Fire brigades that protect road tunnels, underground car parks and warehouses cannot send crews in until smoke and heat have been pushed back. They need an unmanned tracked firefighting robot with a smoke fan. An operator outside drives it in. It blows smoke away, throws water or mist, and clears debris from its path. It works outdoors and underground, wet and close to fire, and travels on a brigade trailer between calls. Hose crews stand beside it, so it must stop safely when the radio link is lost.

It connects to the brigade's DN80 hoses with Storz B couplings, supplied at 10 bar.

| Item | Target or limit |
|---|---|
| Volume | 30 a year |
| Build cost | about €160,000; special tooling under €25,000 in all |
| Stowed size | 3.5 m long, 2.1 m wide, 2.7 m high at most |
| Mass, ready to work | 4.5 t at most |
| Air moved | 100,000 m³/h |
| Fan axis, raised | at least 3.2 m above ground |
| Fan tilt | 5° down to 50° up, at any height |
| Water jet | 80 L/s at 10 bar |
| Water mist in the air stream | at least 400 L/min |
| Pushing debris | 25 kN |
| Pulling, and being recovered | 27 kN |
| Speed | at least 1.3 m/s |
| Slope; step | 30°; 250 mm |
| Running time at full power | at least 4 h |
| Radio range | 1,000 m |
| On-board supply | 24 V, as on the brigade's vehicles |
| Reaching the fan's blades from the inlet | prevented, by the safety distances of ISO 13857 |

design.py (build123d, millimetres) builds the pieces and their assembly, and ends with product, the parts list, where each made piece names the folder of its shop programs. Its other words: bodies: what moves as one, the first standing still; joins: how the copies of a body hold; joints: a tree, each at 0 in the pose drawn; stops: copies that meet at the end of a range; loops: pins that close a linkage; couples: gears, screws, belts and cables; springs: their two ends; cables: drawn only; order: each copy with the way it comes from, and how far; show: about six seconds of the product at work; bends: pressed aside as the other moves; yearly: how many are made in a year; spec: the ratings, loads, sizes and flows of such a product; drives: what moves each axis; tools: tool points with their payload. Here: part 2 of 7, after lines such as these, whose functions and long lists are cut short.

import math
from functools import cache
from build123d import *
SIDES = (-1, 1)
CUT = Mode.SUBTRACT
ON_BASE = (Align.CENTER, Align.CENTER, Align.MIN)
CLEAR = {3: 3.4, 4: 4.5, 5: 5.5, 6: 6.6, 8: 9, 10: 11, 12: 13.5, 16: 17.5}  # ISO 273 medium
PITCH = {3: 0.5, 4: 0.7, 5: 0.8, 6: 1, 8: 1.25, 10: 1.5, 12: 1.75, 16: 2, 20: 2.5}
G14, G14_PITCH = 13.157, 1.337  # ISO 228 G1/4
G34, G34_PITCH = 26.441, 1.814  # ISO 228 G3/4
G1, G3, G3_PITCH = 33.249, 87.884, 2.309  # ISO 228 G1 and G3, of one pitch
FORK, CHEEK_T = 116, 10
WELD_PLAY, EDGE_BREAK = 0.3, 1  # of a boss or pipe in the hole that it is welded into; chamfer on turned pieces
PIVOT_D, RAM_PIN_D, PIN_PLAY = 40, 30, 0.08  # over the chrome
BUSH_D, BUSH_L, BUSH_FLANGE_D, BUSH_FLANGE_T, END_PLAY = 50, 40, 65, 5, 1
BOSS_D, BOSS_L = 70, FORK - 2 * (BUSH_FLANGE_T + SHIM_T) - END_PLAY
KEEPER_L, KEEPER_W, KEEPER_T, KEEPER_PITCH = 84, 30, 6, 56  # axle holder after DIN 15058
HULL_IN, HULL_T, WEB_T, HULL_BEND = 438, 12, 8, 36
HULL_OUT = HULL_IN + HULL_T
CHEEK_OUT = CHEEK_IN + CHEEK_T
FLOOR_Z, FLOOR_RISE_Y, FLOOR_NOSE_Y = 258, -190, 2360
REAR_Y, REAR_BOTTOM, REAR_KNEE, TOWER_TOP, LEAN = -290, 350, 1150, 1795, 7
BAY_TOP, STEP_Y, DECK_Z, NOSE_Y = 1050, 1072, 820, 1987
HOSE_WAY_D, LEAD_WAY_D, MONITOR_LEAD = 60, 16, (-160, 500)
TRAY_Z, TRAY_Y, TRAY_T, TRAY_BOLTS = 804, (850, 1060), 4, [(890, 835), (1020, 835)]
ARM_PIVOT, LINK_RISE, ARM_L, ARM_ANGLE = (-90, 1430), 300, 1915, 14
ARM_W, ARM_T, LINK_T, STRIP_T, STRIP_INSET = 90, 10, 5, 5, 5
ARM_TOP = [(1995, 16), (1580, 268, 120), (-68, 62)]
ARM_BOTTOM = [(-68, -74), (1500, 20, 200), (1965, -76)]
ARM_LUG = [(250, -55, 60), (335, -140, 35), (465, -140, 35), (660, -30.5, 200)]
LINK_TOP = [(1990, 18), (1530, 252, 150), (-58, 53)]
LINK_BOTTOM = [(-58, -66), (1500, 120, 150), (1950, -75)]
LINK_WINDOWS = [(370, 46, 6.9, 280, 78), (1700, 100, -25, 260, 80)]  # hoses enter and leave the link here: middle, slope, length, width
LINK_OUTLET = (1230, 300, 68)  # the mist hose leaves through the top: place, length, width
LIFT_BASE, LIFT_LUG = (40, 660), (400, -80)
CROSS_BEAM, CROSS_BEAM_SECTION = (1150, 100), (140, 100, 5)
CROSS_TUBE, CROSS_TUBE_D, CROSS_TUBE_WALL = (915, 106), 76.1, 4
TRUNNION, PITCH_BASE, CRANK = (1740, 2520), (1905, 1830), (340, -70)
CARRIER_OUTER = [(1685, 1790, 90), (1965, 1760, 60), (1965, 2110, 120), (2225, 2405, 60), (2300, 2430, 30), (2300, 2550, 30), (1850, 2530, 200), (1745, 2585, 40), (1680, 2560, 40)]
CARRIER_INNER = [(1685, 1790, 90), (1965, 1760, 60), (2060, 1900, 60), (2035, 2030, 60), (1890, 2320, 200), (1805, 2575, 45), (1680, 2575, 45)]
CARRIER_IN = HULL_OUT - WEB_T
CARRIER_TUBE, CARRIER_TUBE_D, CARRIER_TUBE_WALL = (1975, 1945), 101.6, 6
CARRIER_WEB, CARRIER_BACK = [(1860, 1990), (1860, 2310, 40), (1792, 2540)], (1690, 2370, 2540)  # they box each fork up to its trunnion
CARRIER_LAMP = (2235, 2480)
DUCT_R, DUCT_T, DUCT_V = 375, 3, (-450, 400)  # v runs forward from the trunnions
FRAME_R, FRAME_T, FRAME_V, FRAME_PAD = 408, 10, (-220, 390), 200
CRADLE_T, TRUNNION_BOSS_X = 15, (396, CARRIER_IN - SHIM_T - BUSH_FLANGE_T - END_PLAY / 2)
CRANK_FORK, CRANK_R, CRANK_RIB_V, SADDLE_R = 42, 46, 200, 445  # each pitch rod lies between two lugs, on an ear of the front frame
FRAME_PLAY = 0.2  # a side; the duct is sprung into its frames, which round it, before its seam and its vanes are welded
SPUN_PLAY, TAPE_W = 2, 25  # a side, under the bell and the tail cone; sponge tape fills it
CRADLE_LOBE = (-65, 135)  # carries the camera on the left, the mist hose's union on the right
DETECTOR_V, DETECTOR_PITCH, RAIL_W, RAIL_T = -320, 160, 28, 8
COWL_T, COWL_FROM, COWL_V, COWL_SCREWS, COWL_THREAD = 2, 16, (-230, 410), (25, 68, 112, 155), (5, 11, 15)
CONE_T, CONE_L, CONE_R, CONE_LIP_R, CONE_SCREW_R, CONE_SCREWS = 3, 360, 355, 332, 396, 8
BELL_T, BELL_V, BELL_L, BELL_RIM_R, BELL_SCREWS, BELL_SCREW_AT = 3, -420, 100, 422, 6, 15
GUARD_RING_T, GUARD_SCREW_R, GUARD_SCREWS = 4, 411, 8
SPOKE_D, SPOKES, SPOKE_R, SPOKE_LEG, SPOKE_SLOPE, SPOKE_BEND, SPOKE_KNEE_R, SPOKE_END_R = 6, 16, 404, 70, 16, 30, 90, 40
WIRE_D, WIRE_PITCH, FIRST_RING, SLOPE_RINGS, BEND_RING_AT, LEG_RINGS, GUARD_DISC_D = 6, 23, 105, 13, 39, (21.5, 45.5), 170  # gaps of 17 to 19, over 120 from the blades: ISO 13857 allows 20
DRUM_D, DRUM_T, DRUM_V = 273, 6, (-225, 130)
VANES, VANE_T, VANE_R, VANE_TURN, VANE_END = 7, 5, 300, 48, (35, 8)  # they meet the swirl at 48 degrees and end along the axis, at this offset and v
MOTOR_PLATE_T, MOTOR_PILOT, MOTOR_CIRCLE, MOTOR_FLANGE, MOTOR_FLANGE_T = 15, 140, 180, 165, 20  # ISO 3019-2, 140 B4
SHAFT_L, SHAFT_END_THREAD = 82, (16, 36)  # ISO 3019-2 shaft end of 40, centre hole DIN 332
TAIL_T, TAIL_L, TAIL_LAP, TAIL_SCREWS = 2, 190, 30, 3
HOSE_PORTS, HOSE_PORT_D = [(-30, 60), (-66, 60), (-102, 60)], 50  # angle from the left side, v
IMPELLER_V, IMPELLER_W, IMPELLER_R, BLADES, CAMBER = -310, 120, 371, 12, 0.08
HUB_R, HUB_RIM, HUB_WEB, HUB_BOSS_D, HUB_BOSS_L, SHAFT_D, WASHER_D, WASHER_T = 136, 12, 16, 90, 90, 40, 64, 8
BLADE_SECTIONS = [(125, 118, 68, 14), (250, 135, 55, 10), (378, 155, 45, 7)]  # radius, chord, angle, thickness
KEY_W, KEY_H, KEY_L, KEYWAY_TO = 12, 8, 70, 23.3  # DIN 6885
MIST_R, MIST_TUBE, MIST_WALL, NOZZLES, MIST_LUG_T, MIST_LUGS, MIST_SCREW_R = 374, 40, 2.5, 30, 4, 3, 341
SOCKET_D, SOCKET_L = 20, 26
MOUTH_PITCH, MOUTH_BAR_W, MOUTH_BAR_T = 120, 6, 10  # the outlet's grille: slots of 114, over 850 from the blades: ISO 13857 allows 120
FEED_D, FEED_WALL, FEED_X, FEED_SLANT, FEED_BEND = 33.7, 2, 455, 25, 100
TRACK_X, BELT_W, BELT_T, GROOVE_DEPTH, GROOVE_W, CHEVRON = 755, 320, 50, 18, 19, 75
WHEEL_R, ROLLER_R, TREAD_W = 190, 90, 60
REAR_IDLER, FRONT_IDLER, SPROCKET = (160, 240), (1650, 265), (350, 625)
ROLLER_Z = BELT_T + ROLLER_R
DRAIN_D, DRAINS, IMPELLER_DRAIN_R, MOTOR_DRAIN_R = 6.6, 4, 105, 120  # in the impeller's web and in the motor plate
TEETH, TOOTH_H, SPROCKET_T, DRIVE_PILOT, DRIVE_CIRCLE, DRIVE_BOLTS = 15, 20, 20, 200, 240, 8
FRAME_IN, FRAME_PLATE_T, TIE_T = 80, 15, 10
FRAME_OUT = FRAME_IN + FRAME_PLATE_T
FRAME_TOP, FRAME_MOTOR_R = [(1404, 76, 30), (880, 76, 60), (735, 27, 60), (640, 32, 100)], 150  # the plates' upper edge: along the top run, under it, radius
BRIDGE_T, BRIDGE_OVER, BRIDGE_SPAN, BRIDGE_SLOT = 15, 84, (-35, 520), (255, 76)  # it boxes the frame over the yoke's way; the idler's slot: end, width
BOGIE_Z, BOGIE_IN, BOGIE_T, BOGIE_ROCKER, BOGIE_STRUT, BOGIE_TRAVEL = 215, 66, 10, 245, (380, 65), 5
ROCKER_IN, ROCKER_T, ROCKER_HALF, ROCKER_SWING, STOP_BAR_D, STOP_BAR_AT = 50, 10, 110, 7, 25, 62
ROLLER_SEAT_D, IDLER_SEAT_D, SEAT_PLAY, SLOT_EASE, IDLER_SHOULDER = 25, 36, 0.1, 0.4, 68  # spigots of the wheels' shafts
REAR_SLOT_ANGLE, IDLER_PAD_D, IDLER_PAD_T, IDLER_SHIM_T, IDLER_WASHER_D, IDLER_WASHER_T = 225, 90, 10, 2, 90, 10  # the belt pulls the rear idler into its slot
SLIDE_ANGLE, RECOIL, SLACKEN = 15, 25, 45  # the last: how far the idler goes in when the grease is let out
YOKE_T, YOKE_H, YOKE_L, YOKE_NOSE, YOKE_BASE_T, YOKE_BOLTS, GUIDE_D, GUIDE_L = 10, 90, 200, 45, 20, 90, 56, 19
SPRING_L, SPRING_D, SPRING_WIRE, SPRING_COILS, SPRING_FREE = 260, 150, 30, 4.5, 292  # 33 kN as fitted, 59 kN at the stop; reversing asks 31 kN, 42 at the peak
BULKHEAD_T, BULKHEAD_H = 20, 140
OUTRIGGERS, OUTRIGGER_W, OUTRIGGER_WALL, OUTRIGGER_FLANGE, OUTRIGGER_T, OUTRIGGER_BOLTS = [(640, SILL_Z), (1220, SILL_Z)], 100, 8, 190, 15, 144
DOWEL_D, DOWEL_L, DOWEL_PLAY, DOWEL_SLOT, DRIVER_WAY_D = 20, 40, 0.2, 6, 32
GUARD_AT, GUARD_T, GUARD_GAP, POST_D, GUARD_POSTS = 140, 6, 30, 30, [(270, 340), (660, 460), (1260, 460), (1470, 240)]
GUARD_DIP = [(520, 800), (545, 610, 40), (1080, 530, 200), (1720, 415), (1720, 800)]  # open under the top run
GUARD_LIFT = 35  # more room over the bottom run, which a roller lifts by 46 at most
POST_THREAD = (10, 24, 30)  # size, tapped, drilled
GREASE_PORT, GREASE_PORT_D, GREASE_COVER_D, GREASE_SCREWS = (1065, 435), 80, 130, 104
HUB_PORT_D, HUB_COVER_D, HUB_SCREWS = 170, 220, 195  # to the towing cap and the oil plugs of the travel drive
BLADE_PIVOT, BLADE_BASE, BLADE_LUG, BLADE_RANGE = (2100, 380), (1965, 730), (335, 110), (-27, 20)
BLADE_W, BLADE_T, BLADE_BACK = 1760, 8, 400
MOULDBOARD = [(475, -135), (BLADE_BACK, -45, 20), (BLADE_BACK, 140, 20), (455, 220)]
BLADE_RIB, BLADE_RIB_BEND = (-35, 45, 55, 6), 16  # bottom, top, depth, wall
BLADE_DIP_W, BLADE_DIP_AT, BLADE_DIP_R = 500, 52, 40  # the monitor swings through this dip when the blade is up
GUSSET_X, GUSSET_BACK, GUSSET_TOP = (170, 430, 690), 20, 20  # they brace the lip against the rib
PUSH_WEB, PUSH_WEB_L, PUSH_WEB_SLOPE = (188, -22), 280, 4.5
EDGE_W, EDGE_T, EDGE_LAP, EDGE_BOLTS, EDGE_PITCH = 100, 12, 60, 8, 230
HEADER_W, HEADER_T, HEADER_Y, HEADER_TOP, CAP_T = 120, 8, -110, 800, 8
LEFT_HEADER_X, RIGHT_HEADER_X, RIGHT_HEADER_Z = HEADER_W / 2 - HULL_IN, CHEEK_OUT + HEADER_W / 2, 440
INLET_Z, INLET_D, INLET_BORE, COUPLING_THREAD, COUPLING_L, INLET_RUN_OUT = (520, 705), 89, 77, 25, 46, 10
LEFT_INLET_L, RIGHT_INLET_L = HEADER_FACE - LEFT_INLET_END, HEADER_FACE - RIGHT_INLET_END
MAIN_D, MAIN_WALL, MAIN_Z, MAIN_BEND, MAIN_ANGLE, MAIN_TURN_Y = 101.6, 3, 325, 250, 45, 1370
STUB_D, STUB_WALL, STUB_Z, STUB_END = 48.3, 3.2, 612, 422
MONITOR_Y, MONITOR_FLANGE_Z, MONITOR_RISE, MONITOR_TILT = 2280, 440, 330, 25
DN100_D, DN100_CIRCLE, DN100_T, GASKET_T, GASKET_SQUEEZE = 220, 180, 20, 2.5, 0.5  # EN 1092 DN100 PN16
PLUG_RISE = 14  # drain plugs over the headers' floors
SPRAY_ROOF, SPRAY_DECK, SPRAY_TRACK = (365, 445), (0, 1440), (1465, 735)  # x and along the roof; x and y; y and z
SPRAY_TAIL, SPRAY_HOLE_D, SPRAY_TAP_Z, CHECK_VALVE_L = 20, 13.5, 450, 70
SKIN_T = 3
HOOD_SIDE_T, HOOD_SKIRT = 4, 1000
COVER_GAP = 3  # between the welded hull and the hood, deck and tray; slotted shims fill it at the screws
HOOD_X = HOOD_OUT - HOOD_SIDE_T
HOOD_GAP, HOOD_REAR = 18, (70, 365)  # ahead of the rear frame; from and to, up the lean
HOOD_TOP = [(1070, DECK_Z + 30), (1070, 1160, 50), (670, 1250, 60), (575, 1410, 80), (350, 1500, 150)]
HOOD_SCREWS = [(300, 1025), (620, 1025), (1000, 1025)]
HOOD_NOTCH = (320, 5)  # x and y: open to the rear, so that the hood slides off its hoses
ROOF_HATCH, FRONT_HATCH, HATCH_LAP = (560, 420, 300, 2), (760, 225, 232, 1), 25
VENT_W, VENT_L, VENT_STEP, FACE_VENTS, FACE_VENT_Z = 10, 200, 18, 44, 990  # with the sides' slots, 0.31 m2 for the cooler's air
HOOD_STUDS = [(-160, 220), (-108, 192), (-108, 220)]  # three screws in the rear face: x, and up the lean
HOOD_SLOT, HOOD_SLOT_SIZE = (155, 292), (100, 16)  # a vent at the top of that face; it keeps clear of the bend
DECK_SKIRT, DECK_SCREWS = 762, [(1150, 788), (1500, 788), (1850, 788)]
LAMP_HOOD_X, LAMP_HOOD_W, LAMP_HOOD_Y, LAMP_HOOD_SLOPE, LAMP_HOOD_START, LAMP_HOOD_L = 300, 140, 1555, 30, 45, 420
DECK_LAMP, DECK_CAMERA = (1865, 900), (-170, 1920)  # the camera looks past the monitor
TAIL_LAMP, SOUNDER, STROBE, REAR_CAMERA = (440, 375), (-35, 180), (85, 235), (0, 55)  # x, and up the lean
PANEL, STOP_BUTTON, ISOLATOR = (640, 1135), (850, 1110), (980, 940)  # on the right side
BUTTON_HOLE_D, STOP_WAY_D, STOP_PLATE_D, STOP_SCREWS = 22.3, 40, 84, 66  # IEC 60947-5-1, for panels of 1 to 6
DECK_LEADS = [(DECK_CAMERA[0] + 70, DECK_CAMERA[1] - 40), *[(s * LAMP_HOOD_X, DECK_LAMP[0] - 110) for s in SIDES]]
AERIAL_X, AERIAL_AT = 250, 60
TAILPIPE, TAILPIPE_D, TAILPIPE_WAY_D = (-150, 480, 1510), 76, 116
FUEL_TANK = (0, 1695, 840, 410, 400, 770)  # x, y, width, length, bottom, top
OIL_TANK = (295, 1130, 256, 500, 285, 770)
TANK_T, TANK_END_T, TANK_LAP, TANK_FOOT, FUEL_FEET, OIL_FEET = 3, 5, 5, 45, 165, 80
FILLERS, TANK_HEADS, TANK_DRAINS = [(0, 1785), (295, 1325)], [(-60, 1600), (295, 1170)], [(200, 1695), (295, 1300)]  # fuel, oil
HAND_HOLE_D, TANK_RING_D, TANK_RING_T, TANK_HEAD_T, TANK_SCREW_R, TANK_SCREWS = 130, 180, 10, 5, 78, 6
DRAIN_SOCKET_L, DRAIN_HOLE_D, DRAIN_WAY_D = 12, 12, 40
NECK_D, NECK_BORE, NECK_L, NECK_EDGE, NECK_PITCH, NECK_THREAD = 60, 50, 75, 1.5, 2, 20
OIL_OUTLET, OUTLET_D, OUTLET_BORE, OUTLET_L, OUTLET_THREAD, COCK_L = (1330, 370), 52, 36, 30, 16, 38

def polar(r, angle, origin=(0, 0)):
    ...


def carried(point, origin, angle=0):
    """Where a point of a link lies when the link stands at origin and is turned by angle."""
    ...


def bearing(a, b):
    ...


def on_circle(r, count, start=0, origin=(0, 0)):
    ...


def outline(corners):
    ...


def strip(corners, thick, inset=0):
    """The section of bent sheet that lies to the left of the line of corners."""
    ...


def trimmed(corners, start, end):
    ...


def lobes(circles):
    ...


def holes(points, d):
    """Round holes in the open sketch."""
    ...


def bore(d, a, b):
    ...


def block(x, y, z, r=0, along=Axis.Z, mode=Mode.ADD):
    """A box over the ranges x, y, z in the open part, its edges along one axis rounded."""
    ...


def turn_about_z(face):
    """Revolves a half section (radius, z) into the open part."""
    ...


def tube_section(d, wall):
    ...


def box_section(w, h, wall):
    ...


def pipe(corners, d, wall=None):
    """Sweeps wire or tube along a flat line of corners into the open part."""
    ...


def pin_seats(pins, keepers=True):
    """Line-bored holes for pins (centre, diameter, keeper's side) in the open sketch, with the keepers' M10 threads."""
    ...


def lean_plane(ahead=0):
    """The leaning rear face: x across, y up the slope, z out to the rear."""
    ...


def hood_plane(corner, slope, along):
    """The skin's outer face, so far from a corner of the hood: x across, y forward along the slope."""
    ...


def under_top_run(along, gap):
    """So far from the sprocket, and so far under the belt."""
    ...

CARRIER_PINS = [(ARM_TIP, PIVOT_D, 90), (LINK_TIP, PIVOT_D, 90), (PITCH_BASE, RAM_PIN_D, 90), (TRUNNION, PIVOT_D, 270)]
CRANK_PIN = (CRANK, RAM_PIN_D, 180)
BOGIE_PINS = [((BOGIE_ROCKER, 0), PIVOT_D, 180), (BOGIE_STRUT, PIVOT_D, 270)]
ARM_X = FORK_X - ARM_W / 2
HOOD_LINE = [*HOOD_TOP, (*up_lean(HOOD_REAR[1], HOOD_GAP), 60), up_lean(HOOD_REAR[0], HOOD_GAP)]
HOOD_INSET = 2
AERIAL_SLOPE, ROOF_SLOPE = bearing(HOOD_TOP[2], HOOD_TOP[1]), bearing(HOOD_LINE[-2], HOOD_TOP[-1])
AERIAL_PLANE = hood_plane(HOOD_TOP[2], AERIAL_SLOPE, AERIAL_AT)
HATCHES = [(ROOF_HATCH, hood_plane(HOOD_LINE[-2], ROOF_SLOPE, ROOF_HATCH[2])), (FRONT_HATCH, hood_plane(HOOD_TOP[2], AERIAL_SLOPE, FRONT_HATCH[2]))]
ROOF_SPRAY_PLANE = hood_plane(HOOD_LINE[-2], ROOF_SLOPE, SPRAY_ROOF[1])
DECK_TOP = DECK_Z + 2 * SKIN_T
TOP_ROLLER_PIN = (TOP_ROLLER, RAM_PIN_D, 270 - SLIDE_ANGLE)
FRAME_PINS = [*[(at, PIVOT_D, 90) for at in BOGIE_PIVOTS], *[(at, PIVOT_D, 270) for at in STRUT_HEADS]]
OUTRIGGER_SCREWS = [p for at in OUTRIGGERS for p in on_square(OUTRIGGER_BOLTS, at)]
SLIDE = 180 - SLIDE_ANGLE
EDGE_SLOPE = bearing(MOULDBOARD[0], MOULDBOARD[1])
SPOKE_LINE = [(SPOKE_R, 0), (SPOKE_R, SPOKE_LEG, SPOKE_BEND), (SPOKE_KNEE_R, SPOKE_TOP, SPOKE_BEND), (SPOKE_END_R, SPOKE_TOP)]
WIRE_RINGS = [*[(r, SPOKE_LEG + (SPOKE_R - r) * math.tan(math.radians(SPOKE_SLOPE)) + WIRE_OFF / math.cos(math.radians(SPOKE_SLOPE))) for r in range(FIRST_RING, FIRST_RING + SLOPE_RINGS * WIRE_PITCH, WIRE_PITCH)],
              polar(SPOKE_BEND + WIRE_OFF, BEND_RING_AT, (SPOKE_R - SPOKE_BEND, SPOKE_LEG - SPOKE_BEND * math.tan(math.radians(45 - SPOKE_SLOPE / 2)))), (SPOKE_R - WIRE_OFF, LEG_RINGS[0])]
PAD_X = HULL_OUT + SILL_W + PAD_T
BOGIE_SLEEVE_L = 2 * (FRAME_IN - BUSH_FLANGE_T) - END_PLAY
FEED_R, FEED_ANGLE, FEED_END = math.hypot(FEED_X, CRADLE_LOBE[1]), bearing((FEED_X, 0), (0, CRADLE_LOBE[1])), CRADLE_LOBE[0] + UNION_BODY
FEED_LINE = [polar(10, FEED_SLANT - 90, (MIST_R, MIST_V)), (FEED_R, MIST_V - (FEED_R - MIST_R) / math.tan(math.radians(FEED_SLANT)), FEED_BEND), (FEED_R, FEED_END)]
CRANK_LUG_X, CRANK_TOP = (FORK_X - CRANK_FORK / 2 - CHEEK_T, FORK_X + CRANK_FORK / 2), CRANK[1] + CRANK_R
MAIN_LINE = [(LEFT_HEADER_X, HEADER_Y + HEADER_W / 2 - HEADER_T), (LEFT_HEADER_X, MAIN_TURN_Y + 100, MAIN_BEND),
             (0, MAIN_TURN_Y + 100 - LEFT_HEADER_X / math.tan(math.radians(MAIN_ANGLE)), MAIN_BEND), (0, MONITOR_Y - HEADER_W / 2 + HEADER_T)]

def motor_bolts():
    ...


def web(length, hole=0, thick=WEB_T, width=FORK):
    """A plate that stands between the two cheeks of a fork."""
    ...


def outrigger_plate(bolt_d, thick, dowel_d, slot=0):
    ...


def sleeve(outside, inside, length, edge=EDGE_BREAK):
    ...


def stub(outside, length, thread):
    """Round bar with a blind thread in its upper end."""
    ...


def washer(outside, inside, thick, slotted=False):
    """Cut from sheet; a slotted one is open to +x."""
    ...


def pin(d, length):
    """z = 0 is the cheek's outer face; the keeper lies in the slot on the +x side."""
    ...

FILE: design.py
def make_cylinder_rod_pin():
    return pin(RAM_PIN_D, ARM_W + 2)


def make_crank_pin():
    return pin(RAM_PIN_D, CRANK_FORK + 2 * CHEEK_T + 2)


def make_frame_pin():
    return pin(PIVOT_D, 2 * FRAME_OUT)


def make_top_roller_pin():
    return pin(RAM_PIN_D, 2 * FRAME_OUT)


def make_bogie_pin():
    return pin(PIVOT_D, 2 * (BOGIE_IN + BOGIE_T))


def make_keeper():
    with BuildPart() as keeper:
        with BuildSketch():
            RectangleRounded(KEEPER_W, KEEPER_L, 5)
            holes([(0, s * KEEPER_PITCH / 2) for s in SIDES], CLEAR[10])
        extrude(amount=KEEPER_T)
    return keeper.part


# ---------------------------------------------------------------- arms, links and carrier
def make_arm_plate():
    with BuildPart() as plate:
        with BuildSketch():
            add(outline([(*ARM_BOTTOM[0], 60), *ARM_LUG, ARM_BOTTOM[1], (*ARM_BOTTOM[2], 45), (*ARM_TOP[0], 45), ARM_TOP[1], (*ARM_TOP[2], 60)]))
            holes([(0, 0), (ARM_L, 0)], BOSS_D + WELD_PLAY)
            pin_seats([(LIFT_LUG, RAM_PIN_D, 270)])
        extrude(amount=ARM_T)
    return plate.part


def beam_strip(corners, plate_t, outlet=None):
    """The top or bottom of a box beam; it stands back from the side plates' edge for a fillet weld."""
    with BuildPart() as piece:
        extrude(strip(trimmed(corners, 65, 65), STRIP_T, STRIP_INSET), ARM_W / 2 - plate_t, both=True)
        if outlet:
            slope = bearing(corners[2], corners[1])
            with BuildSketch(Plane(polar(outlet[0], slope, corners[2]), x_dir=polar(1, slope), z_dir=polar(1, slope + 90))):
                SlotOverall(*outlet[1:])
            extrude(amount=-STRIP_INSET - STRIP_T, mode=CUT)
    return piece.part


def make_arm_top():
    return beam_strip(ARM_TOP, ARM_T)


def make_arm_bottom():
    return beam_strip(ARM_BOTTOM, ARM_T)


def link_plate(windows):
    with BuildPart() as plate:
        with BuildSketch():
            add(outline([(*LINK_BOTTOM[0], 50), LINK_BOTTOM[1], (*LINK_BOTTOM[2], 45), (*LINK_TOP[0], 45), LINK_TOP[1], (*LINK_TOP[2], 50)]))
            holes([(0, 0), (ARM_L, 0)], BOSS_D + WELD_PLAY)
            for window in windows:
                with Locations(window[:2]):
                    SlotOverall(*window[3:], rotation=window[2], mode=CUT)
        extrude(amount=LINK_T)
    return plate.part


def make_link_outer_plate():
    return link_plate([])


def make_link_inner_plate():
    return link_plate(LINK_WINDOWS)


def make_link_top():
    return beam_strip(LINK_TOP, LINK_T, LINK_OUTLET)


def make_link_bottom():
    return beam_strip(LINK_BOTTOM, LINK_T)


def sawn(section, length):
    with BuildPart() as piece:
        extrude(section, length, dir=(0, 0, 1))
    return piece.part


def make_arm_cross_beam():
    return sawn(box_section(*CROSS_BEAM_SECTION), 2 * ARM_X)


def make_link_cross_tube():
    return sawn(tube_section(CROSS_TUBE_D, CROSS_TUBE_WALL), 2 * ARM_X)


def make_carrier_outer_plate():
    with BuildPart() as plate:
        with BuildSketch():
            add(outline(CARRIER_OUTER))
            pin_seats(CARRIER_PINS)
            holes([CARRIER_LAMP], CLEAR[10])
        extrude(amount=CHEEK_T)
    return plate.part


def make_carrier_inner_plate():
    with BuildPart() as plate:
        with BuildSketch():
            add(outline(CARRIER_INNER))
            pin_seats(CARRIER_PINS, keepers=False)
            holes([CARRIER_TUBE], 40)  # vents the tube
        extrude(amount=WEB_T)
    return plate.part


def make_carrier_web():
    with BuildPart() as plate:
        extrude(strip(CARRIER_WEB, -WEB_T), FORK / 2, both=True)
    return plate.part


def make_carrier_back():
    return web(CARRIER_BACK[2] - CARRIER_BACK[1])


def make_carrier_tube():
    return sawn(tube_section(CARRIER_TUBE_D, CARRIER_TUBE_WALL), 2 * CARRIER_IN)


# ---------------------------------------------------------------- fan: z runs forward from the trunnions, x to the left
def radial_holes(d, places, r0, r1):
    for angle, v in places:
        bore(d, (*polar(r0, angle), v), (*polar(r1, angle), v))


def bell_screws():
    return [(30 + 360 * k / BELL_SCREWS, BELL_V - BELL_SCREW_AT) for k in range(BELL_SCREWS)]


def tail_screws():
    return [(90 + 360 * k / TAIL_SCREWS, DRUM_V[1] - TAIL_LAP / 2) for k in range(TAIL_SCREWS)]


def detector_screws():
    return [(s * DETECTOR_PITCH / 2, 0) for s in SIDES]


def make_detector_rail():
    with BuildPart() as rail:
        with BuildSketch():
            RectangleRounded(DETECTOR_PITCH + 24, RAIL_W, 4)
            holes(detector_screws(), 6)
        extrude(amount=RAIL_T)
    return rail.part


def make_fan_duct():
    with BuildPart() as duct:
        extrude(Plane.XY.offset(DUCT_V[0]) * tube_section(2 * (DUCT_R + DUCT_T), DUCT_T), DUCT_V[1] - DUCT_V[0])
        radial_holes(CLEAR[6], bell_screws(), DUCT_R - 5, DUCT_R + 10)
        radial_holes(HOSE_PORT_D, HOSE_PORTS, DUCT_R - 10, DUCT_R + 10)
    return duct.part


def duct_frame(front):
    """The front frame has the cone's threads, and ears for the cranks that a deeper saddle joins underneath."""
    ear_x, ear_w = CRANK_LUG_X[1] + CHEEK_T, (CRANK_TOP, CRANK[1] - CRANK_R + CHEEK_T)
    with BuildPart() as frame:
        with BuildSketch():
            Circle(FRAME_R)
            Rectangle(2 * (FRAME_R + CRADLE_T * front), FRAME_PAD)
            if front:
                add(lobes([*[(-ear_x, w, CHEEK_T) for w in ear_w], (0, 0, SADDLE_R), *[(ear_x, w, CHEEK_T) for w in ear_w[::-1]]]))
                holes(on_circle(CONE_SCREW_R, CONE_SCREWS), 8)
            Circle(DUCT_R + DUCT_T + FRAME_PLAY, mode=CUT)
        extrude(amount=FRAME_T)
        size, tapped_to, drilled_to = COWL_THREAD
        for d, depth in ((size, tapped_to), (size - PITCH[size], drilled_to)):
            radial_holes(d, [(a, FRAME_T / 2) for a in COWL_SCREWS], FRAME_R - depth, FRAME_R + 1)
    return frame.part


def make_rear_duct_frame():
    return duct_frame(False)


def make_front_duct_frame():
    return duct_frame(True)


def make_cradle_plate():
    back, front, half = FRAME_V[0] - 8, FRAME_V[1], FRAME_PAD / 2
    with BuildPart() as plate:
        with BuildSketch():
            add(outline([(back, -half - 15, 15), (front, -half - 15, 15), (front, half + 8, 15), (10, half + 8, 20), (-30, 170, 25), (-100, 170, 25), (-140, half + 8, 20), (back, half + 8, 15)]))
            holes([(0, 0)], BOSS_D + WELD_PLAY)
            holes([CRADLE_LOBE], CLEAR[10])
        extrude(amount=CRADLE_T)
    return plate.part


def make_trunnion_boss():
    return sleeve(BOSS_D, BUSH_D, TRUNNION_BOSS_X[1] - TRUNNION_BOSS_X[0])


def make_crank_lug():
    back, low = CRANK[0] - CRANK_R, CRANK[1] - CRANK_R
    with BuildPart() as lug:
        with BuildSketch():
            add(outline([(back, low, 20), (FRAME_V[1], low), (FRAME_V[1], CRANK_TOP), (back, CRANK_TOP)]))
            pin_seats([CRANK_PIN])
        extrude(amount=CHEEK_T)
    return lug.part


def make_crank_rib():
    """It roofs the lugs and ties them to the cradle plate; x runs outward, y forward."""
    inner, outer = FRAME_R + CRADLE_T, CRANK_LUG_X[1] + CHEEK_T
    with BuildPart() as rib:
        with BuildSketch():
            add(outline([(inner, CRANK_RIB_V), (inner + 15, CRANK_RIB_V), (outer, CRANK[0] - CRANK_R), (outer, FRAME_V[1]), (inner, FRAME_V[1])]))
        extrude(amount=CHEEK_T / 2, both=True)
    return rib.part


def make_fan_drum():
    with BuildPart() as drum:
        extrude(Plane.XY.offset(DRUM_V[0]) * tube_section(DRUM_D, DRUM_T), DRUM_V[1] - DRUM_V[0])
        radial_holes(5, tail_screws(), DRUM_D / 2 - 10, DRUM_D / 2 + 5)
        radial_holes(HOSE_PORT_D, HOSE_PORTS, DRUM_D / 2 - 15, DRUM_D / 2 + 5)
    return drum.part


def vane_span(turn):
    """Where a vane's square edges touch the drum and the duct, so many degrees before its end."""
    offsets = [abs(VANE_END[0] - VANE_R + (VANE_R + s * VANE_T / 2) * math.cos(math.radians(turn))) for s in SIDES]
    return math.sqrt((DRUM_D / 2 + 0.1) ** 2 - min(offsets) ** 2), math.sqrt((DUCT_R - 0.2) ** 2 - max(offsets) ** 2)


def vane_section(turn):
    inner, outer = vane_span(turn)
    at = polar(VANE_R, -turn, (VANE_END[0] - VANE_R, VANE_END[1]))
    return Plane(((inner + outer) / 2, *at), x_dir=(1, 0, 0), z_dir=(0, *polar(1, 90 - turn))) * Face.make_rect(outer - inner, VANE_T)


def make_guide_vane():
    with BuildPart() as vane:
        loft([vane_section(turn) for turn in range(0, VANE_TURN + 1, 6)])
    return vane.part


def make_motor_plate():
    with BuildPart() as plate:
        with BuildSketch():
            Circle((DRUM_D - DRUM_T) / 2)  # welded on the drum's end
            Circle(MOTOR_PILOT / 2, mode=CUT)
            holes(motor_bolts(), 12)
            holes(on_circle(MOTOR_DRAIN_R, DRAINS), DRAIN_D)
        extrude(amount=MOTOR_PLATE_T)
    return plate.part


def blade_section(r, chord, angle, thick):
    """A cambered section with blunt edges, square to the blade's radius. Turning anticlockwise about z, its hollow face drives the air to +z."""
    camber, edge = CAMBER * chord, 1.6
    nose, tail = Vector(chord / 2, camber / 2), Vector(-chord / 2, camber / 2)
    up = Vector(0, edge)
    rim = Wire([Edge.make_three_point_arc(tail + up, (0, (thick - camber) / 2), nose + up), Edge.make_line(nose + up, nose - up),
                Edge.make_three_point_arc(nose - up, (0, -(thick + camber) / 2), tail - up), Edge.make_line(tail - up, tail + up)])
    return Plane.YZ.offset(r) * Face(rim).rotate(Axis.Z, -angle)


def impeller_blade():
    with BuildPart() as blade:
        loft([blade_section(*row) for row in BLADE_SECTIONS])
        Cylinder(IMPELLER_R, 2 * IMPELLER_W, mode=Mode.INTERSECT)
        Cylinder(HUB_R - HUB_RIM / 2, 2 * IMPELLER_W, mode=CUT)
    return blade.part


def hub_section(bore_r, stock=0):
    """Half of the impeller's hub, with draft from its middle plane; stock is left on the boss's faces."""
    w, boss, b, web_, inner = IMPELLER_W / 2, HUB_BOSS_L / 2 + stock, HUB_BOSS_D / 2, HUB_WEB / 2, HUB_R - HUB_RIM
    upper = [(inner + 2, w), (inner - 2, web_, 8), (b + 2, web_ + 3, 10), (b, boss), (bore_r, boss)]
    return outline([(HUB_R, -w), (HUB_R, w), *upper, *[(c[0], -c[1], *c[2:]) for c in upper[::-1]]])


def make_impeller():
    blade = impeller_blade()
    with BuildPart() as impeller:
        turn_about_z(hub_section(SHAFT_D / 2))
        with PolarLocations(IMPELLER_DRAIN_R, DRAINS):
            Hole(DRAIN_D / 2)
        with PolarLocations(0, BLADES):
            add(blade)
        block((0, KEYWAY_TO), (-KEY_W / 2, KEY_W / 2), (-HUB_BOSS_L, HUB_BOSS_L), mode=CUT)
    return impeller.part


def make_impeller_washer():
    return sleeve(WASHER_D, CLEAR[SHAFT_END_THREAD[0]], WASHER_T, EDGE_BREAK / 2)


# Spun pieces: the line is the inside, from the clamped face out
BELL_R, TAIL_R = DUCT_R + DUCT_T + SPUN_PLAY, DRUM_D / 2 + SPUN_PLAY
BELL_LINE = [(BELL_R, 0), (BELL_R, BELL_L, 22), (BELL_RIM_R, BELL_L)]
CONE_LINE = [(CONE_LIP_R, CONE_T), (CONE_R, CONE_T, 8), (DUCT_R, 220, 600), (DUCT_R, CONE_L, 9), (FRAME_R, CONE_L)]
TAIL_LINE = [(0, TAIL_T), (45, TAIL_T, 25), (TAIL_R, TAIL_L - TAIL_LAP - 40, 100), (TAIL_R, TAIL_L)]


def make_inlet_bell():
    with BuildPart() as bell:
        turn_about_z(strip(BELL_LINE, -BELL_T))
        radial_holes(CLEAR[6], [(-a, BELL_V - v) for a, v in bell_screws()], DUCT_R, DUCT_R + 15)
        for p in on_circle(GUARD_SCREW_R, GUARD_SCREWS, 180 / SPOKES):
            bore(CLEAR[6], (*p, BELL_L), (*p, BELL_L - BELL_T))
    return bell.part


def make_outlet_cone():
    with BuildPart() as cone:
        turn_about_z(strip(CONE_LINE, -CONE_T))
        for p in on_circle(CONE_SCREW_R, CONE_SCREWS):
            bore(CLEAR[8], (*p, CONE_L), (*p, CONE_L - CONE_T))
        for p in on_circle(MIST_SCREW_R, MIST_LUGS):
            bore(CLEAR[6], (*p, 0), (*p, CONE_T))
    return cone.part


def make_tail_cone():
    with BuildPart() as cone:
        turn_about_z(strip(TAIL_LINE, -TAIL_T))
        radial_holes(CLEAR[5], [(-a, TAIL_L - TAIL_LAP / 2) for a, v in tail_screws()], DRUM_D / 2 - 5, DRUM_D / 2 + 8)
    return cone.part


def tape(r, screws, d):
    with BuildPart() as ring:
        extrude(Plane.XY.offset(screws[0][1]) * tube_section(2 * r, SPUN_PLAY), TAPE_W / 2, both=True)
        radial_holes(d, screws, r - 5, r + 5)
    return ring.part


def make_bell_tape():
    return tape(BELL_R, bell_screws(), CLEAR[6])


def make_tail_tape():
    return tape(TAIL_R, tail_screws(), CLEAR[5])


def make_fan_cowl():
    with BuildPart() as cowl:
        with BuildSketch(Plane.XZ):
            with Locations((FRAME_R, COWL_V[0])):
                Rectangle(COWL_T, COWL_V[1] - COWL_V[0], align=Align.MIN)
        revolve(axis=Axis.Z, revolution_arc=180 - 2 * COWL_FROM)
        radial_holes(CLEAR[5], [(a - COWL_FROM, v + FRAME_T / 2) for a in COWL_SCREWS for v in FRAME_V], FRAME_R - 2, FRAME_R + 5)
    return cowl.part


def make_guard_rim():
    with BuildPart() as rim:
        with BuildSketch():
            Circle(BELL_RIM_R)
            Circle(SPOKE_R - 10, mode=CUT)
            holes(on_circle(GUARD_SCREW_R, GUARD_SCREWS, 180 / SPOKES), CLEAR[6])
        extrude(amount=GUARD_RING_T)
    return rim.part


def make_guard_spoke():
    with BuildPart() as spoke:
        pipe(SPOKE_LINE, SPOKE_D)
    return spoke.part


def guard_ring(k):
    with BuildPart() as ring:
        Torus(WIRE_RINGS[k][0], WIRE_D / 2)
    return ring.part


def make_guard_disc():
    with BuildPart() as disc:
        with BuildSketch():
            Circle(GUARD_DISC_D / 2)
        extrude(amount=SKIN_T)
    return disc.part


def make_mist_ring():
    out = polar(1, FEED_SLANT - 90)
    with BuildPart() as ring:
        turn_about_z(Pos(MIST_R, 0) * box_section(MIST_TUBE, MIST_TUBE, MIST_WALL))
        with BuildSketch():
            with PolarLocations(MIST_R, NOZZLES, 180 / NOZZLES):
                Circle(SOCKET_D / 2 + 0.1)
        extrude(amount=MIST_TUBE, mode=CUT)
        with BuildSketch(Plane((*polar(MIST_R, FEED_ANGLE), 0), z_dir=(*polar(out[0], FEED_ANGLE), out[1]))):
            Circle(FEED_D / 2 + 0.15)
        extrude(amount=MIST_TUBE, mode=CUT)
    return ring.part


def make_outlet_grille():
    """Welded into the mist ring; the ring's screws and nuts pass through its slots."""
    with BuildPart() as grille:
        with BuildSketch():
            Circle(MIST_R - (MIST_TUBE + WELD_PLAY) / 2)
            with GridLocations(MOUTH_PITCH, 2 * MOUTH_PITCH, 6, 3):
                Rectangle(MOUTH_PITCH - MOUTH_BAR_W, 2 * MOUTH_PITCH - MOUTH_BAR_W, mode=CUT)
        extrude(amount=MOUTH_BAR_T / 2, both=True)
    return grille.part


def make_nozzle_socket():
    return sleeve(SOCKET_D, G14, SOCKET_L, EDGE_BREAK / 2)  # tapped G1/4


def make_mist_feed_pipe():
    with BuildPart() as feed:
        pipe(FEED_LINE, FEED_D, FEED_WALL)
    return feed.part


def make_mist_lug():
    with BuildPart() as lug:
        with BuildSketch():
            with Locations((MIST_R - MIST_SCREW_R - 16, 0)):
                RectangleRounded(52, 40, 6)
            Circle(CLEAR[6] / 2, mode=CUT)
        extrude(amount=MIST_LUG_T)
    return lug.part


# ---------------------------------------------------------------- running gear
def track_plate(inner):
    tail = [(*carried((50, s * 58), REAR_IDLER, REAR_SLOT_ANGLE), 12) for s in SIDES]
    belly = [(465, 163, 35), (540, 290, 40), (700, 290, 40), (750, 345, 40), (1010, 345, 40), (1060, 290, 40), (1220, 290, 40), (1295, 163, 35)]
    nose, top = (*carried((-55, 75), FRONT_IDLER, SLIDE), 20), [(*under_top_run(along, gap), r) for along, gap, r in FRAME_TOP]
    motor = [(*polar(FRAME_MOTOR_R / math.cos(math.radians(30)), angle, SPROCKET), FRAME_MOTOR_R - 10) for angle in (90, 150)]
    back = [*motor, (195, 470, 200)] if inner else [(600, 470, 80), (480, 405, 120), (250, 405, 80)]
    with BuildPart() as plate:
        with BuildSketch():
            add(outline([*tail, *belly, nose, *top, (720, top[-1][1], 40), *back]))
            pin_seats([*FRAME_PINS, TOP_ROLLER_PIN], keepers=not inner)
            holes(OUTRIGGER_SCREWS if inner else OUTRIGGER_SCREWS[:1] + OUTRIGGER_SCREWS[2:], DRIVER_WAY_D)
            for end, way, width in ((REAR_IDLER, REAR_SLOT_ANGLE, IDLER_SEAT_D + SLOT_EASE), (polar(RECOIL + SLACKEN + 1, SLIDE, FRONT_IDLER), SLIDE + 180, GUIDE_D + 2 * SLOT_EASE)):
                with Locations(polar(80, way, end)):
                    SlotCenterToCenter(160, width, rotation=way, mode=CUT)
            if inner:
                holes([SPROCKET], DRIVE_PILOT + 0.4)
                holes(on_circle(DRIVE_CIRCLE / 2, DRIVE_BOLTS, 22.5, SPROCKET), CLEAR[12])
            else:
                holes([GREASE_PORT], GREASE_PORT_D)
        extrude(amount=FRAME_PLATE_T)
    return plate.part


def make_track_inner_plate():
    return track_plate(True)


def make_track_outer_plate():
    return track_plate(False)


def make_track_tie():
    return web(100, 0, TIE_T, 2 * FRAME_IN)


def make_track_bridge():
    """Welded between the frame's plates; its prongs are their flanges beside the front idler. x runs back from the idler's axis."""
    (front, back), (slot_end, slot_w) = BRIDGE_SPAN, BRIDGE_SLOT
    with BuildPart() as bridge:
        with BuildSketch():
            with Locations(((front + back) / 2, 0)):
                Rectangle(back - front, 2 * FRAME_IN)
            SlotOverall(2 * slot_end, slot_w, mode=CUT)
        extrude(amount=BRIDGE_T)
    return bridge.part

def make_spring_bulkhead():
    return web(BULKHEAD_H, 32, BULKHEAD_T, 2 * FRAME_IN)


def make_idler_pad():
    return washer(IDLER_PAD_D, IDLER_SEAT_D + SLOT_EASE, IDLER_PAD_T, slotted=True)


def make_idler_shim():
    return washer(IDLER_PAD_D, IDLER_SEAT_D + SLOT_EASE, IDLER_SHIM_T, slotted=True)


def make_idler_washer():
    return washer(IDLER_WASHER_D, CLEAR[16], IDLER_WASHER_T)


def make_outrigger():
    return sawn(box_section(OUTRIGGER_W, OUTRIGGER_W, OUTRIGGER_WALL), TRACK_X - FRAME_OUT - PAD_X - OUTRIGGER_T)


def make_rear_outrigger_flange():
    return outrigger_plate(CLEAR[16], OUTRIGGER_T, DOWEL_D + DOWEL_PLAY)


def make_front_outrigger_flange():
    return outrigger_plate(CLEAR[16], OUTRIGGER_T, DOWEL_D + DOWEL_PLAY, DOWEL_SLOT)


def make_guard_post():
    return stub(POST_D, GUARD_AT - FRAME_OUT, POST_THREAD)


def make_track_guard():
    """It clears the belt with the front idler and the rollers at their stops."""
    r = WHEEL_R - GUARD_GAP
    with BuildPart() as guard:
        with BuildSketch():
            add(lobes([(*SPROCKET, r), (REAR_IDLER[0] - GUARD_LIFT, REAR_IDLER[1], r - GUARD_LIFT), (*polar(RECOIL, SLIDE, FRONT_IDLER), r)]))
            add(outline(GUARD_DIP), mode=CUT)
            holes(GUARD_POSTS, CLEAR[10])
            holes([GREASE_PORT], GREASE_PORT_D)
            holes(on_circle(GREASE_SCREWS / 2, 2, 90, GREASE_PORT), 6)
            holes([SPROCKET], HUB_PORT_D)
            holes(on_circle(HUB_SCREWS / 2, 2, 90, SPROCKET), 6)
        extrude(amount=GUARD_T)
    return guard.part


def port_cover(d, screws):
    with BuildPart() as cover:
        with BuildSketch():
            Circle(d / 2)
            holes(on_circle(screws / 2, 2, 90), CLEAR[6])
        extrude(amount=SKIN_T)
    return cover.part


def make_grease_cover():
    return port_cover(GREASE_COVER_D, GREASE_SCREWS)


def make_hub_cover():
    return port_cover(HUB_COVER_D, HUB_SCREWS)


def make_sprocket():
    with BuildPart() as sprocket:
        with BuildSketch():
            Circle(WHEEL_R)
            with PolarLocations(0, TEETH):
                add(outline([(WHEEL_R - 6, -21), (WHEEL_R + TOOTH_H, -9, 6), (WHEEL_R + TOOTH_H, 9, 6), (WHEEL_R - 6, 21)]))
            Circle(DRIVE_PILOT / 2 + 0.2, mode=CUT)
            holes(on_circle(DRIVE_CIRCLE / 2, DRIVE_BOLTS), CLEAR[12])
        extrude(amount=SPROCKET_T / 2, both=True)
    return sprocket.part


def make_bogie_plate():
    with BuildPart() as plate:
        with BuildSketch():
            add(lobes([(0, 0, 46), (BOGIE_ROCKER, 0, 46), (*BOGIE_STRUT, 50)]))
            holes([(0, 0)], BOSS_D + WELD_PLAY)
            holes([(BOGIE_ROCKER, STOP_BAR_AT)], STOP_BAR_D + WELD_PLAY)
            pin_seats(BOGIE_PINS)
        extrude(amount=BOGIE_T)
    return plate.part


def make_stop_bar():
    return sawn(Face(Wire.make_circle(STOP_BAR_D / 2)), 2 * BOGIE_IN + BOGIE_T)


def make_rocker_plate():
    """Its two horns meet the arm's stop bar."""
    low, gap = ROLLER_Z - BOGIE_Z, STOP_BAR_AT * math.sin(math.radians(ROCKER_SWING)) + STOP_BAR_D / 2
    with BuildPart() as plate:
        with BuildSketch():
            add(lobes([(-ROCKER_HALF, low, 32), (ROCKER_HALF, low, 32), (32, STOP_BAR_AT - 2, 12), (-32, STOP_BAR_AT - 2, 12)]))
            with Locations((0, STOP_BAR_AT + 14)):
                RectangleRounded(2 * gap, 60, 8, mode=CUT)
            holes([(0, 0)], BUSH_D)
            holes([(s * ROCKER_HALF, low) for s in SIDES], ROLLER_SEAT_D)
        extrude(amount=ROCKER_T)
    return plate.part


def make_rocker_sleeve():
    return sleeve(BOSS_D, BUSH_D, 2 * ROCKER_IN)


def make_bogie_sleeve():
    return sleeve(BOSS_D, BUSH_D, BOGIE_SLEEVE_L)


def make_yoke_leg():
    with BuildPart() as leg:
        with BuildSketch():
            add(outline([(-YOKE_NOSE, -YOKE_H / 2, 12), (YOKE_L, -YOKE_H / 2), (YOKE_L, YOKE_H / 2), (-YOKE_NOSE, YOKE_H / 2, 12)]))
            with Locations((-YOKE_NOSE, 0)):
                SlotCenterToCenter(2 * YOKE_NOSE, IDLER_SEAT_D + SLOT_EASE, mode=CUT)
        extrude(amount=YOKE_T)
    return leg.part


def yoke_bolts():
    return [(0, s * YOKE_BOLTS / 2) for s in SIDES]


def make_yoke_base():
    with BuildPart() as base:
        with BuildSketch():
            Rectangle(YOKE_H, 2 * (IDLER_SHOULDER + YOKE_T))
            holes(yoke_bolts(), CLEAR[10])
        extrude(amount=YOKE_BASE_T)
    return base.part


def make_guide_bush():
    return sleeve(GUIDE_D, IDLER_SEAT_D, GUIDE_L)


def make_recoil_spring():
    return sawn(tube_section(SPRING_D, SPRING_WIRE), SPRING_L)


# ---------------------------------------------------------------- blade
def edge_plane(ahead):
    """On the mouldboard's lowest face: x across, y down the slope, z forward."""
    return Plane(carried((0, -ahead), MOULDBOARD[0], EDGE_SLOPE), x_dir=(0, 0, 1), z_dir=polar(1, EDGE_SLOPE - 90))


def edge_bolts():
    return [((k - (EDGE_BOLTS - 1) / 2) * EDGE_PITCH, -EDGE_LAP / 2) for k in range(EDGE_BOLTS)]


def make_blade():
    with BuildPart() as blade:
        extrude(strip(MOULDBOARD, -BLADE_T), BLADE_W / 2 - BLADE_T, both=True)
        with BuildSketch(edge_plane(0)):
            with Locations(*edge_bolts()):
                Circle(CLEAR[12] / 2)
        extrude(amount=BLADE_T, mode=CUT)
        block((0, 2 * BLADE_BACK), (BLADE_DIP_AT, BLADE_BACK), (-BLADE_DIP_W / 2, BLADE_DIP_W / 2), BLADE_DIP_R, Axis.X, CUT)
    return blade.part


def make_wear_edge():
    with BuildPart() as edge:
        with BuildSketch():
            with Locations((0, EDGE_W / 2 - EDGE_LAP)):
                Rectangle(BLADE_W - 2 * BLADE_T - 30, EDGE_W)
            holes(edge_bolts(), CLEAR[12])
        extrude(amount=EDGE_T)
    return edge.part


def make_blade_end():
    with BuildPart() as end:
        with BuildSketch():
            add(outline([(MOULDBOARD[0][0] - 5, MOULDBOARD[0][1] - 10, 10), (590, -60, 30), (590, 190, 40), (450, 235, 20), (BLADE_BACK - BLADE_RIB[2] - 8, 110, 30), (BLADE_BACK - BLADE_RIB[2] - 8, -50, 20)]))
        extrude(amount=BLADE_T)
    return end.part


def make_blade_rib():
    low, top, depth, wall = BLADE_RIB
    with BuildPart() as rib:
        extrude(strip([(BLADE_BACK, top), (BLADE_BACK - depth, top, BLADE_RIB_BEND), (BLADE_BACK - depth, low, BLADE_RIB_BEND), (BLADE_BACK, low)], wall), BLADE_W / 2 - BLADE_T, both=True)
    return rib.part


def make_blade_gusset():
    low, back = BLADE_RIB[0], BLADE_BACK - BLADE_RIB[2]
    root, tip = polar(-12, EDGE_SLOPE, MOULDBOARD[1]), polar(15, EDGE_SLOPE, MOULDBOARD[0])
    with BuildPart() as gusset:
        with BuildSketch():
            add(outline([(back, GUSSET_TOP), (back, low, BLADE_RIB_BEND), (BLADE_BACK - 10, low), root, tip, polar(10, EDGE_SLOPE + 90, tip),
                         (back - GUSSET_BACK, low - GUSSET_BACK, 30), (back - GUSSET_BACK, GUSSET_TOP, 10)]))
        extrude(amount=BLADE_T / 2, both=True)
    return gusset.part


def make_push_arm_plate():
    low, top, depth, wall = BLADE_RIB
    with BuildPart() as plate:
        with BuildSketch():
            add(outline([(-55, -55, 50), (BLADE_BACK - depth, low + BLADE_RIB_BEND), (BLADE_BACK - depth, top, BLADE_RIB_BEND), (BLADE_BACK, top), (BLADE_BACK, 132), (375, 160, 20), (295, 160, 30), (200, 70, 100), (-55, 55, 50)]))
            holes([(0, 0)], BOSS_D + WELD_PLAY)
            pin_seats([(BLADE_LUG, RAM_PIN_D, 225)])
        extrude(amount=ARM_T)
    return plate.part


def make_push_arm_web():
    return web(PUSH_WEB_L, width=ARM_W - 2 * ARM_T)


# ---------------------------------------------------------------- water
INLET_HOLES = [(INLET_D + WELD_PLAY, z, 270) for z in INLET_Z]
MONITOR_HEADER = (FLOOR_Z + CAP_T, HEADER_TOP, [(MAIN_D + WELD_PLAY, MAIN_Z, 90), *INLET_HOLES, (G34, SPRAY_TAP_Z, 90)])
MIST_HEADER = (RIGHT_HEADER_Z, HEADER_TOP, [(STUB_D + WELD_PLAY, STUB_Z, 180), *INLET_HOLES, (G14, RIGHT_HEADER_Z + PLUG_RISE, 270)])
MONITOR_RISER = (FLOOR_Z + CAP_T, MONITOR_FLANGE_Z - DN100_T, [(MAIN_D + WELD_PLAY, MAIN_Z, 270), (G14, FLOOR_Z + CAP_T + PLUG_RISE, 0)])


def header(low, top, openings):
    """Square tube on the z axis; openings are (diameter, z, direction)."""
    with BuildPart() as tube:
        extrude(box_section(HEADER_W, HEADER_W, HEADER_T), top - low, dir=(0, 0, 1))
        for d, z, angle in openings:
            bore(d, (0, 0, z - low), (*polar(HEADER_W, angle), z - low))
    return tube.part


def make_monitor_header():
    return header(*MONITOR_HEADER)


def make_mist_header():
    return header(*MIST_HEADER)


def make_monitor_riser():
    return header(*MONITOR_RISER)


def make_header_cap():
    with BuildPart() as cap:
        with BuildSketch():
            RectangleRounded(HEADER_W, HEADER_W, 2 * HEADER_T)
        extrude(amount=CAP_T)
    return cap.part


def inlet_pipe(length):
    shoulder = length - COUPLING_THREAD - INLET_RUN_OUT
    with BuildPart() as inlet:  # G3 for the coupling
        turn_about_z(outline([(INLET_BORE / 2, 0), (INLET_D / 2, 0), (INLET_D / 2, shoulder), (G3 / 2, shoulder + 1), (G3 / 2, length - 2), (G3 / 2 - 2, length), (INLET_BORE / 2, length)]))
    return inlet.part


def make_left_inlet_pipe():
    return inlet_pipe(LEFT_INLET_L)


def make_right_inlet_pipe():
    return inlet_pipe(RIGHT_INLET_L)


def make_water_main():
    with BuildPart() as main:
        pipe(MAIN_LINE, MAIN_D, MAIN_WALL)
    return main.part


def make_mist_stub():
    return sawn(tube_section(STUB_D, STUB_WALL), CHEEK_OUT + HEADER_T - STUB_END)


def dn100_ring(bolt_d, thick):
    with BuildPart() as ring:
        with BuildSketch():
            Circle(DN100_D / 2)
            Circle(50, mode=CUT)
            holes(on_circle(DN100_CIRCLE / 2, 8, 22.5), bolt_d)
        extrude(amount=thick)
    return ring.part


def make_monitor_flange():
    return dn100_ring(16, DN100_T)


def make_monitor_gasket():
    return dn100_ring(18, GASKET_T)


# ---------------------------------------------------------------- tanks
def on_tank(tank, places):
    x, y = places[tank is OIL_TANK]
    return (x - tank[0], y - tank[1])


def tank_openings(tank, z):
    """The filler's and the hand hole in a top whose upper face lies at z, in the open part."""
    for places, d in ((FILLERS, NECK_D + WELD_PLAY), (TANK_HEADS, HAND_HOLE_D)):
        bore(d, (*on_tank(tank, places), z), (*on_tank(tank, places), z - TANK_T))


def tank_drain(tank):
    bore(DRAIN_HOLE_D, (*on_tank(tank, TANK_DRAINS), 0), (*on_tank(tank, TANK_DRAINS), TANK_T))


def tank_end(tank, feet):
    """z = 0 is the hull's floor; the foot points to +y."""
    half, top = tank[2] / 2 + TANK_LAP, tank[5] - FLOOR_Z + TANK_LAP
    with BuildPart() as end:
        extrude(Plane.YZ * strip([(0, top), (0, 0, 2 * TANK_END_T), (TANK_FOOT, 0)], TANK_END_T), half, both=True)
        for s in SIDES:
            bore(CLEAR[10], (s * feet, TANK_FOOT - 17, 0), (s * feet, TANK_FOOT - 17, TANK_END_T))
        if tank is FUEL_TANK:  # the water main passes beside and between the feet
            for x in ((-half, -feet - 65), (65 - feet, feet - 65), (feet + 65, half)):
                block(x, (0, TANK_FOOT), (0, tank[4] - FLOOR_Z - 12), mode=CUT)
    return end.part


def make_fuel_tank_shell():
    half, high = FUEL_TANK[2] / 2, FUEL_TANK[5] - FUEL_TANK[4] - TANK_T
    with BuildPart() as shell:
        extrude(Plane.XZ * strip([(-half, high), (-half, 0, 8), (half, 0, 8), (half, high)], TANK_T), FUEL_TANK[3] / 2, both=True)
        tank_drain(FUEL_TANK)
    return shell.part


def make_fuel_tank_top():
    with BuildPart() as top:
        Box(*FUEL_TANK[2:4], TANK_T, align=ON_BASE)
        tank_openings(FUEL_TANK, TANK_T)
    return top.part


def make_fuel_tank_end():
    return tank_end(FUEL_TANK, FUEL_FEET)


def make_oil_tank_shell():
    """Bottom, outer wall and top."""
    half, high = OIL_TANK[2] / 2, OIL_TANK[5] - OIL_TANK[4]
    with BuildPart() as shell:
        extrude(Plane.XZ * strip([(TANK_T - half, 0), (half, 0, 8), (half, high, 8), (TANK_T - half, high)], TANK_T), OIL_TANK[3] / 2, both=True)
        tank_openings(OIL_TANK, high)
        tank_drain(OIL_TANK)
    return shell.part


def make_oil_tank_wall():
    with BuildPart() as wall:
        with BuildSketch():
            Rectangle(OIL_TANK[3], OIL_TANK[5] - OIL_TANK[4], align=(Align.CENTER, Align.MIN))
            holes([(OIL_OUTLET[0] - OIL_TANK[1], OIL_OUTLET[1] - OIL_TANK[4])], OUTLET_BORE)
        extrude(amount=TANK_T)
    return wall.part


def make_oil_tank_end():
    return tank_end(OIL_TANK, OIL_FEET)


def make_tank_outlet():
    return sleeve(OUTLET_D, OUTLET_BORE, OUTLET_L, NECK_EDGE)  # M52 x 2 for the suction cock


def tank_screws(origin=(0, 0)):
    return on_circle(TANK_SCREW_R, TANK_SCREWS, 30, origin)


def hand_hole_ring(bolt_d, thick):
    with BuildPart() as ring:
        with BuildSketch():
            Circle(TANK_RING_D / 2)
            Circle(HAND_HOLE_D / 2, mode=CUT)
            holes(tank_screws(), bolt_d)
        extrude(amount=thick)
    return ring.part


def make_tank_ring():
    return hand_hole_ring(6, TANK_RING_T)


def make_tank_gasket():
    return hand_hole_ring(CLEAR[6], GASKET_T)


def make_drain_socket():
    return sleeve(SOCKET_D, G14, DRAIN_SOCKET_L, EDGE_BREAK / 2)  # tapped G1/4


def make_filler_neck():
    return sleeve(NECK_D, NECK_BORE, NECK_L, NECK_EDGE)  # M60 x 2 for the cap


# ---------------------------------------------------------------- covers
def panel_bolts():
    return [(PANEL[0] + s * 115, PANEL[1]) for s in SIDES]


def hood_side(side):
    with BuildPart() as plate:
        with BuildSketch():
            add(outline([*HOOD_LINE, (HOOD_LINE[-1][0], HOOD_SKIRT, 10), (TRAY_Y[1] - 30, HOOD_SKIRT, 10), (TRAY_Y[1] - 30, HOOD_TOP[0][1] + 20), (TRAY_Y[1] + 2, HOOD_TOP[0][1] + 20), (TRAY_Y[1] + 2, HOOD_TOP[0][1])]))
            holes(HOOD_SCREWS, CLEAR[8])
            if side > 0:
                holes([STOP_BUTTON], BUTTON_HOLE_D)
                holes([PANEL], 30)
                holes(panel_bolts(), CLEAR[6])
        extrude(amount=HOOD_SIDE_T)
    return plate.part


def make_left_hood_side():
    return hood_side(-1)


def make_right_hood_side():
    return hood_side(1)


def hatch_screws(hatch):
    return [(a * (hatch[0] + HATCH_LAP) / 2, b * (hatch[1] / 2 - 30)) for a in SIDES for b in SIDES]


def make_hood_skin():
    x, y = HOOD_NOTCH
    hump = bearing(HOOD_TOP[-1], HOOD_TOP[-2])
    with BuildPart() as skin:
        extrude(Plane.YZ * strip(HOOD_LINE, SKIN_T, HOOD_INSET), HOOD_X, both=True)
        with BuildSketch(lean_plane(HOOD_GAP + HOOD_INSET)):
            with Locations(SOUNDER, STROBE):
                Circle(8.5)
            with Locations(*HOOD_STUDS):
                Circle(CLEAR[6] / 2)
            with Locations(HOOD_SLOT):
                SlotOverall(*HOOD_SLOT_SIZE)
        extrude(amount=-SKIN_T, mode=CUT)
        with BuildSketch(hood_plane(HOOD_LINE[-2], ROOF_SLOPE, y - HOOD_LINE[-2][0] - 50)):
            with GridLocations(2 * (x + HOOD_X), 0, 2, 1):
                RectangleRounded(2 * HOOD_X, 100, 30)
        extrude(amount=-SKIN_T, mode=CUT)
        for s in SIDES:
            block(sorted((s * x, s * HULL_IN)), (REAR_Y, y - 50), (REAR_KNEE, TOWER_TOP), mode=CUT)
        for hatch, plane in HATCHES:
            with BuildSketch(plane):
                RectangleRounded(*hatch[:2], 20)
                with Locations(*hatch_screws(hatch)):
                    Circle(CLEAR[6] / 2)
            extrude(amount=-SKIN_T, mode=CUT)
        with BuildSketch(hood_plane(HOOD_TOP[-1], hump, (TAILPIPE[1] - HOOD_TOP[-1][0]) / math.cos(math.radians(hump)))):
            with Locations((TAILPIPE[0], 0)):
                Circle(TAILPIPE_WAY_D / 2)
        extrude(amount=-SKIN_T, mode=CUT)
        with BuildSketch(hood_plane(HOOD_TOP[1], -90, HOOD_TOP[1][1] - FACE_VENT_Z)):
            with GridLocations(VENT_STEP, 0, FACE_VENTS, 1):
                SlotOverall(VENT_L, VENT_W, rotation=90)
        extrude(amount=-SKIN_T, mode=CUT)
        with BuildSketch(ROOF_SPRAY_PLANE):
            with GridLocations(2 * SPRAY_ROOF[0], 0, 2, 1):
                Circle(SPRAY_HOLE_D / 2)
        extrude(amount=-SKIN_T, mode=CUT)
        with BuildSketch(AERIAL_PLANE):
            with GridLocations(AERIAL_X, 0, 3, 1):
                Circle(8.5)
        extrude(amount=-SKIN_T, mode=CUT)
    return skin.part


def hatch_cover(hatch):
    w, length, _, rows = hatch
    with BuildPart() as cover:
        with BuildSketch():
            RectangleRounded(w + 2 * HATCH_LAP, length + 2 * HATCH_LAP, 20)
            holes(hatch_screws(hatch), CLEAR[6])
            with GridLocations(VENT_STEP, VENT_L + VENT_STEP, w // VENT_STEP - 1, rows):
                SlotOverall(VENT_L, VENT_W, rotation=90, mode=CUT)
        extrude(amount=SKIN_T)
    return cover.part


def make_roof_hatch():
    return hatch_cover(ROOF_HATCH)


def make_front_hatch():
    return hatch_cover(FRONT_HATCH)


def make_cover_shim():
    return washer(40, CLEAR[8], COVER_GAP, slotted=True)


def make_deck():
    out = HULL_OUT + COVER_GAP + SKIN_T
    with BuildPart() as deck:
        extrude(Plane.XZ.offset(-NOSE_Y - HULL_T) * strip([(out, DECK_SKIRT), (out, DECK_TOP, 6), (-out, DECK_TOP, 6), (-out, DECK_SKIRT)], SKIN_T), NOSE_Y + HULL_T - STEP_Y - 2)
        for y, z in DECK_SCREWS:
            bore(CLEAR[8], (-out, y, z), (out, y, z))
        with BuildSketch(Plane.XY.offset(DECK_TOP)):
            with Locations(*FILLERS):
                Circle(NECK_D / 2 + 14)
            with Locations(DECK_CAMERA):
                Circle(CLEAR[10] / 2)
            with Locations(SPRAY_DECK):
                Circle(SPRAY_HOLE_D / 2)
            with Locations(*DECK_LEADS):
                Circle(LEAD_WAY_D / 2)
        extrude(amount=-SKIN_T, mode=CUT)
    return deck.part


def make_lamp_hood_roof():
    with BuildPart() as roof:
        with BuildSketch():
            Rectangle(LAMP_HOOD_L - LAMP_HOOD_START, LAMP_HOOD_W, align=(Align.MIN, Align.CENTER))
        extrude(amount=SKIN_T)
    return roof.part
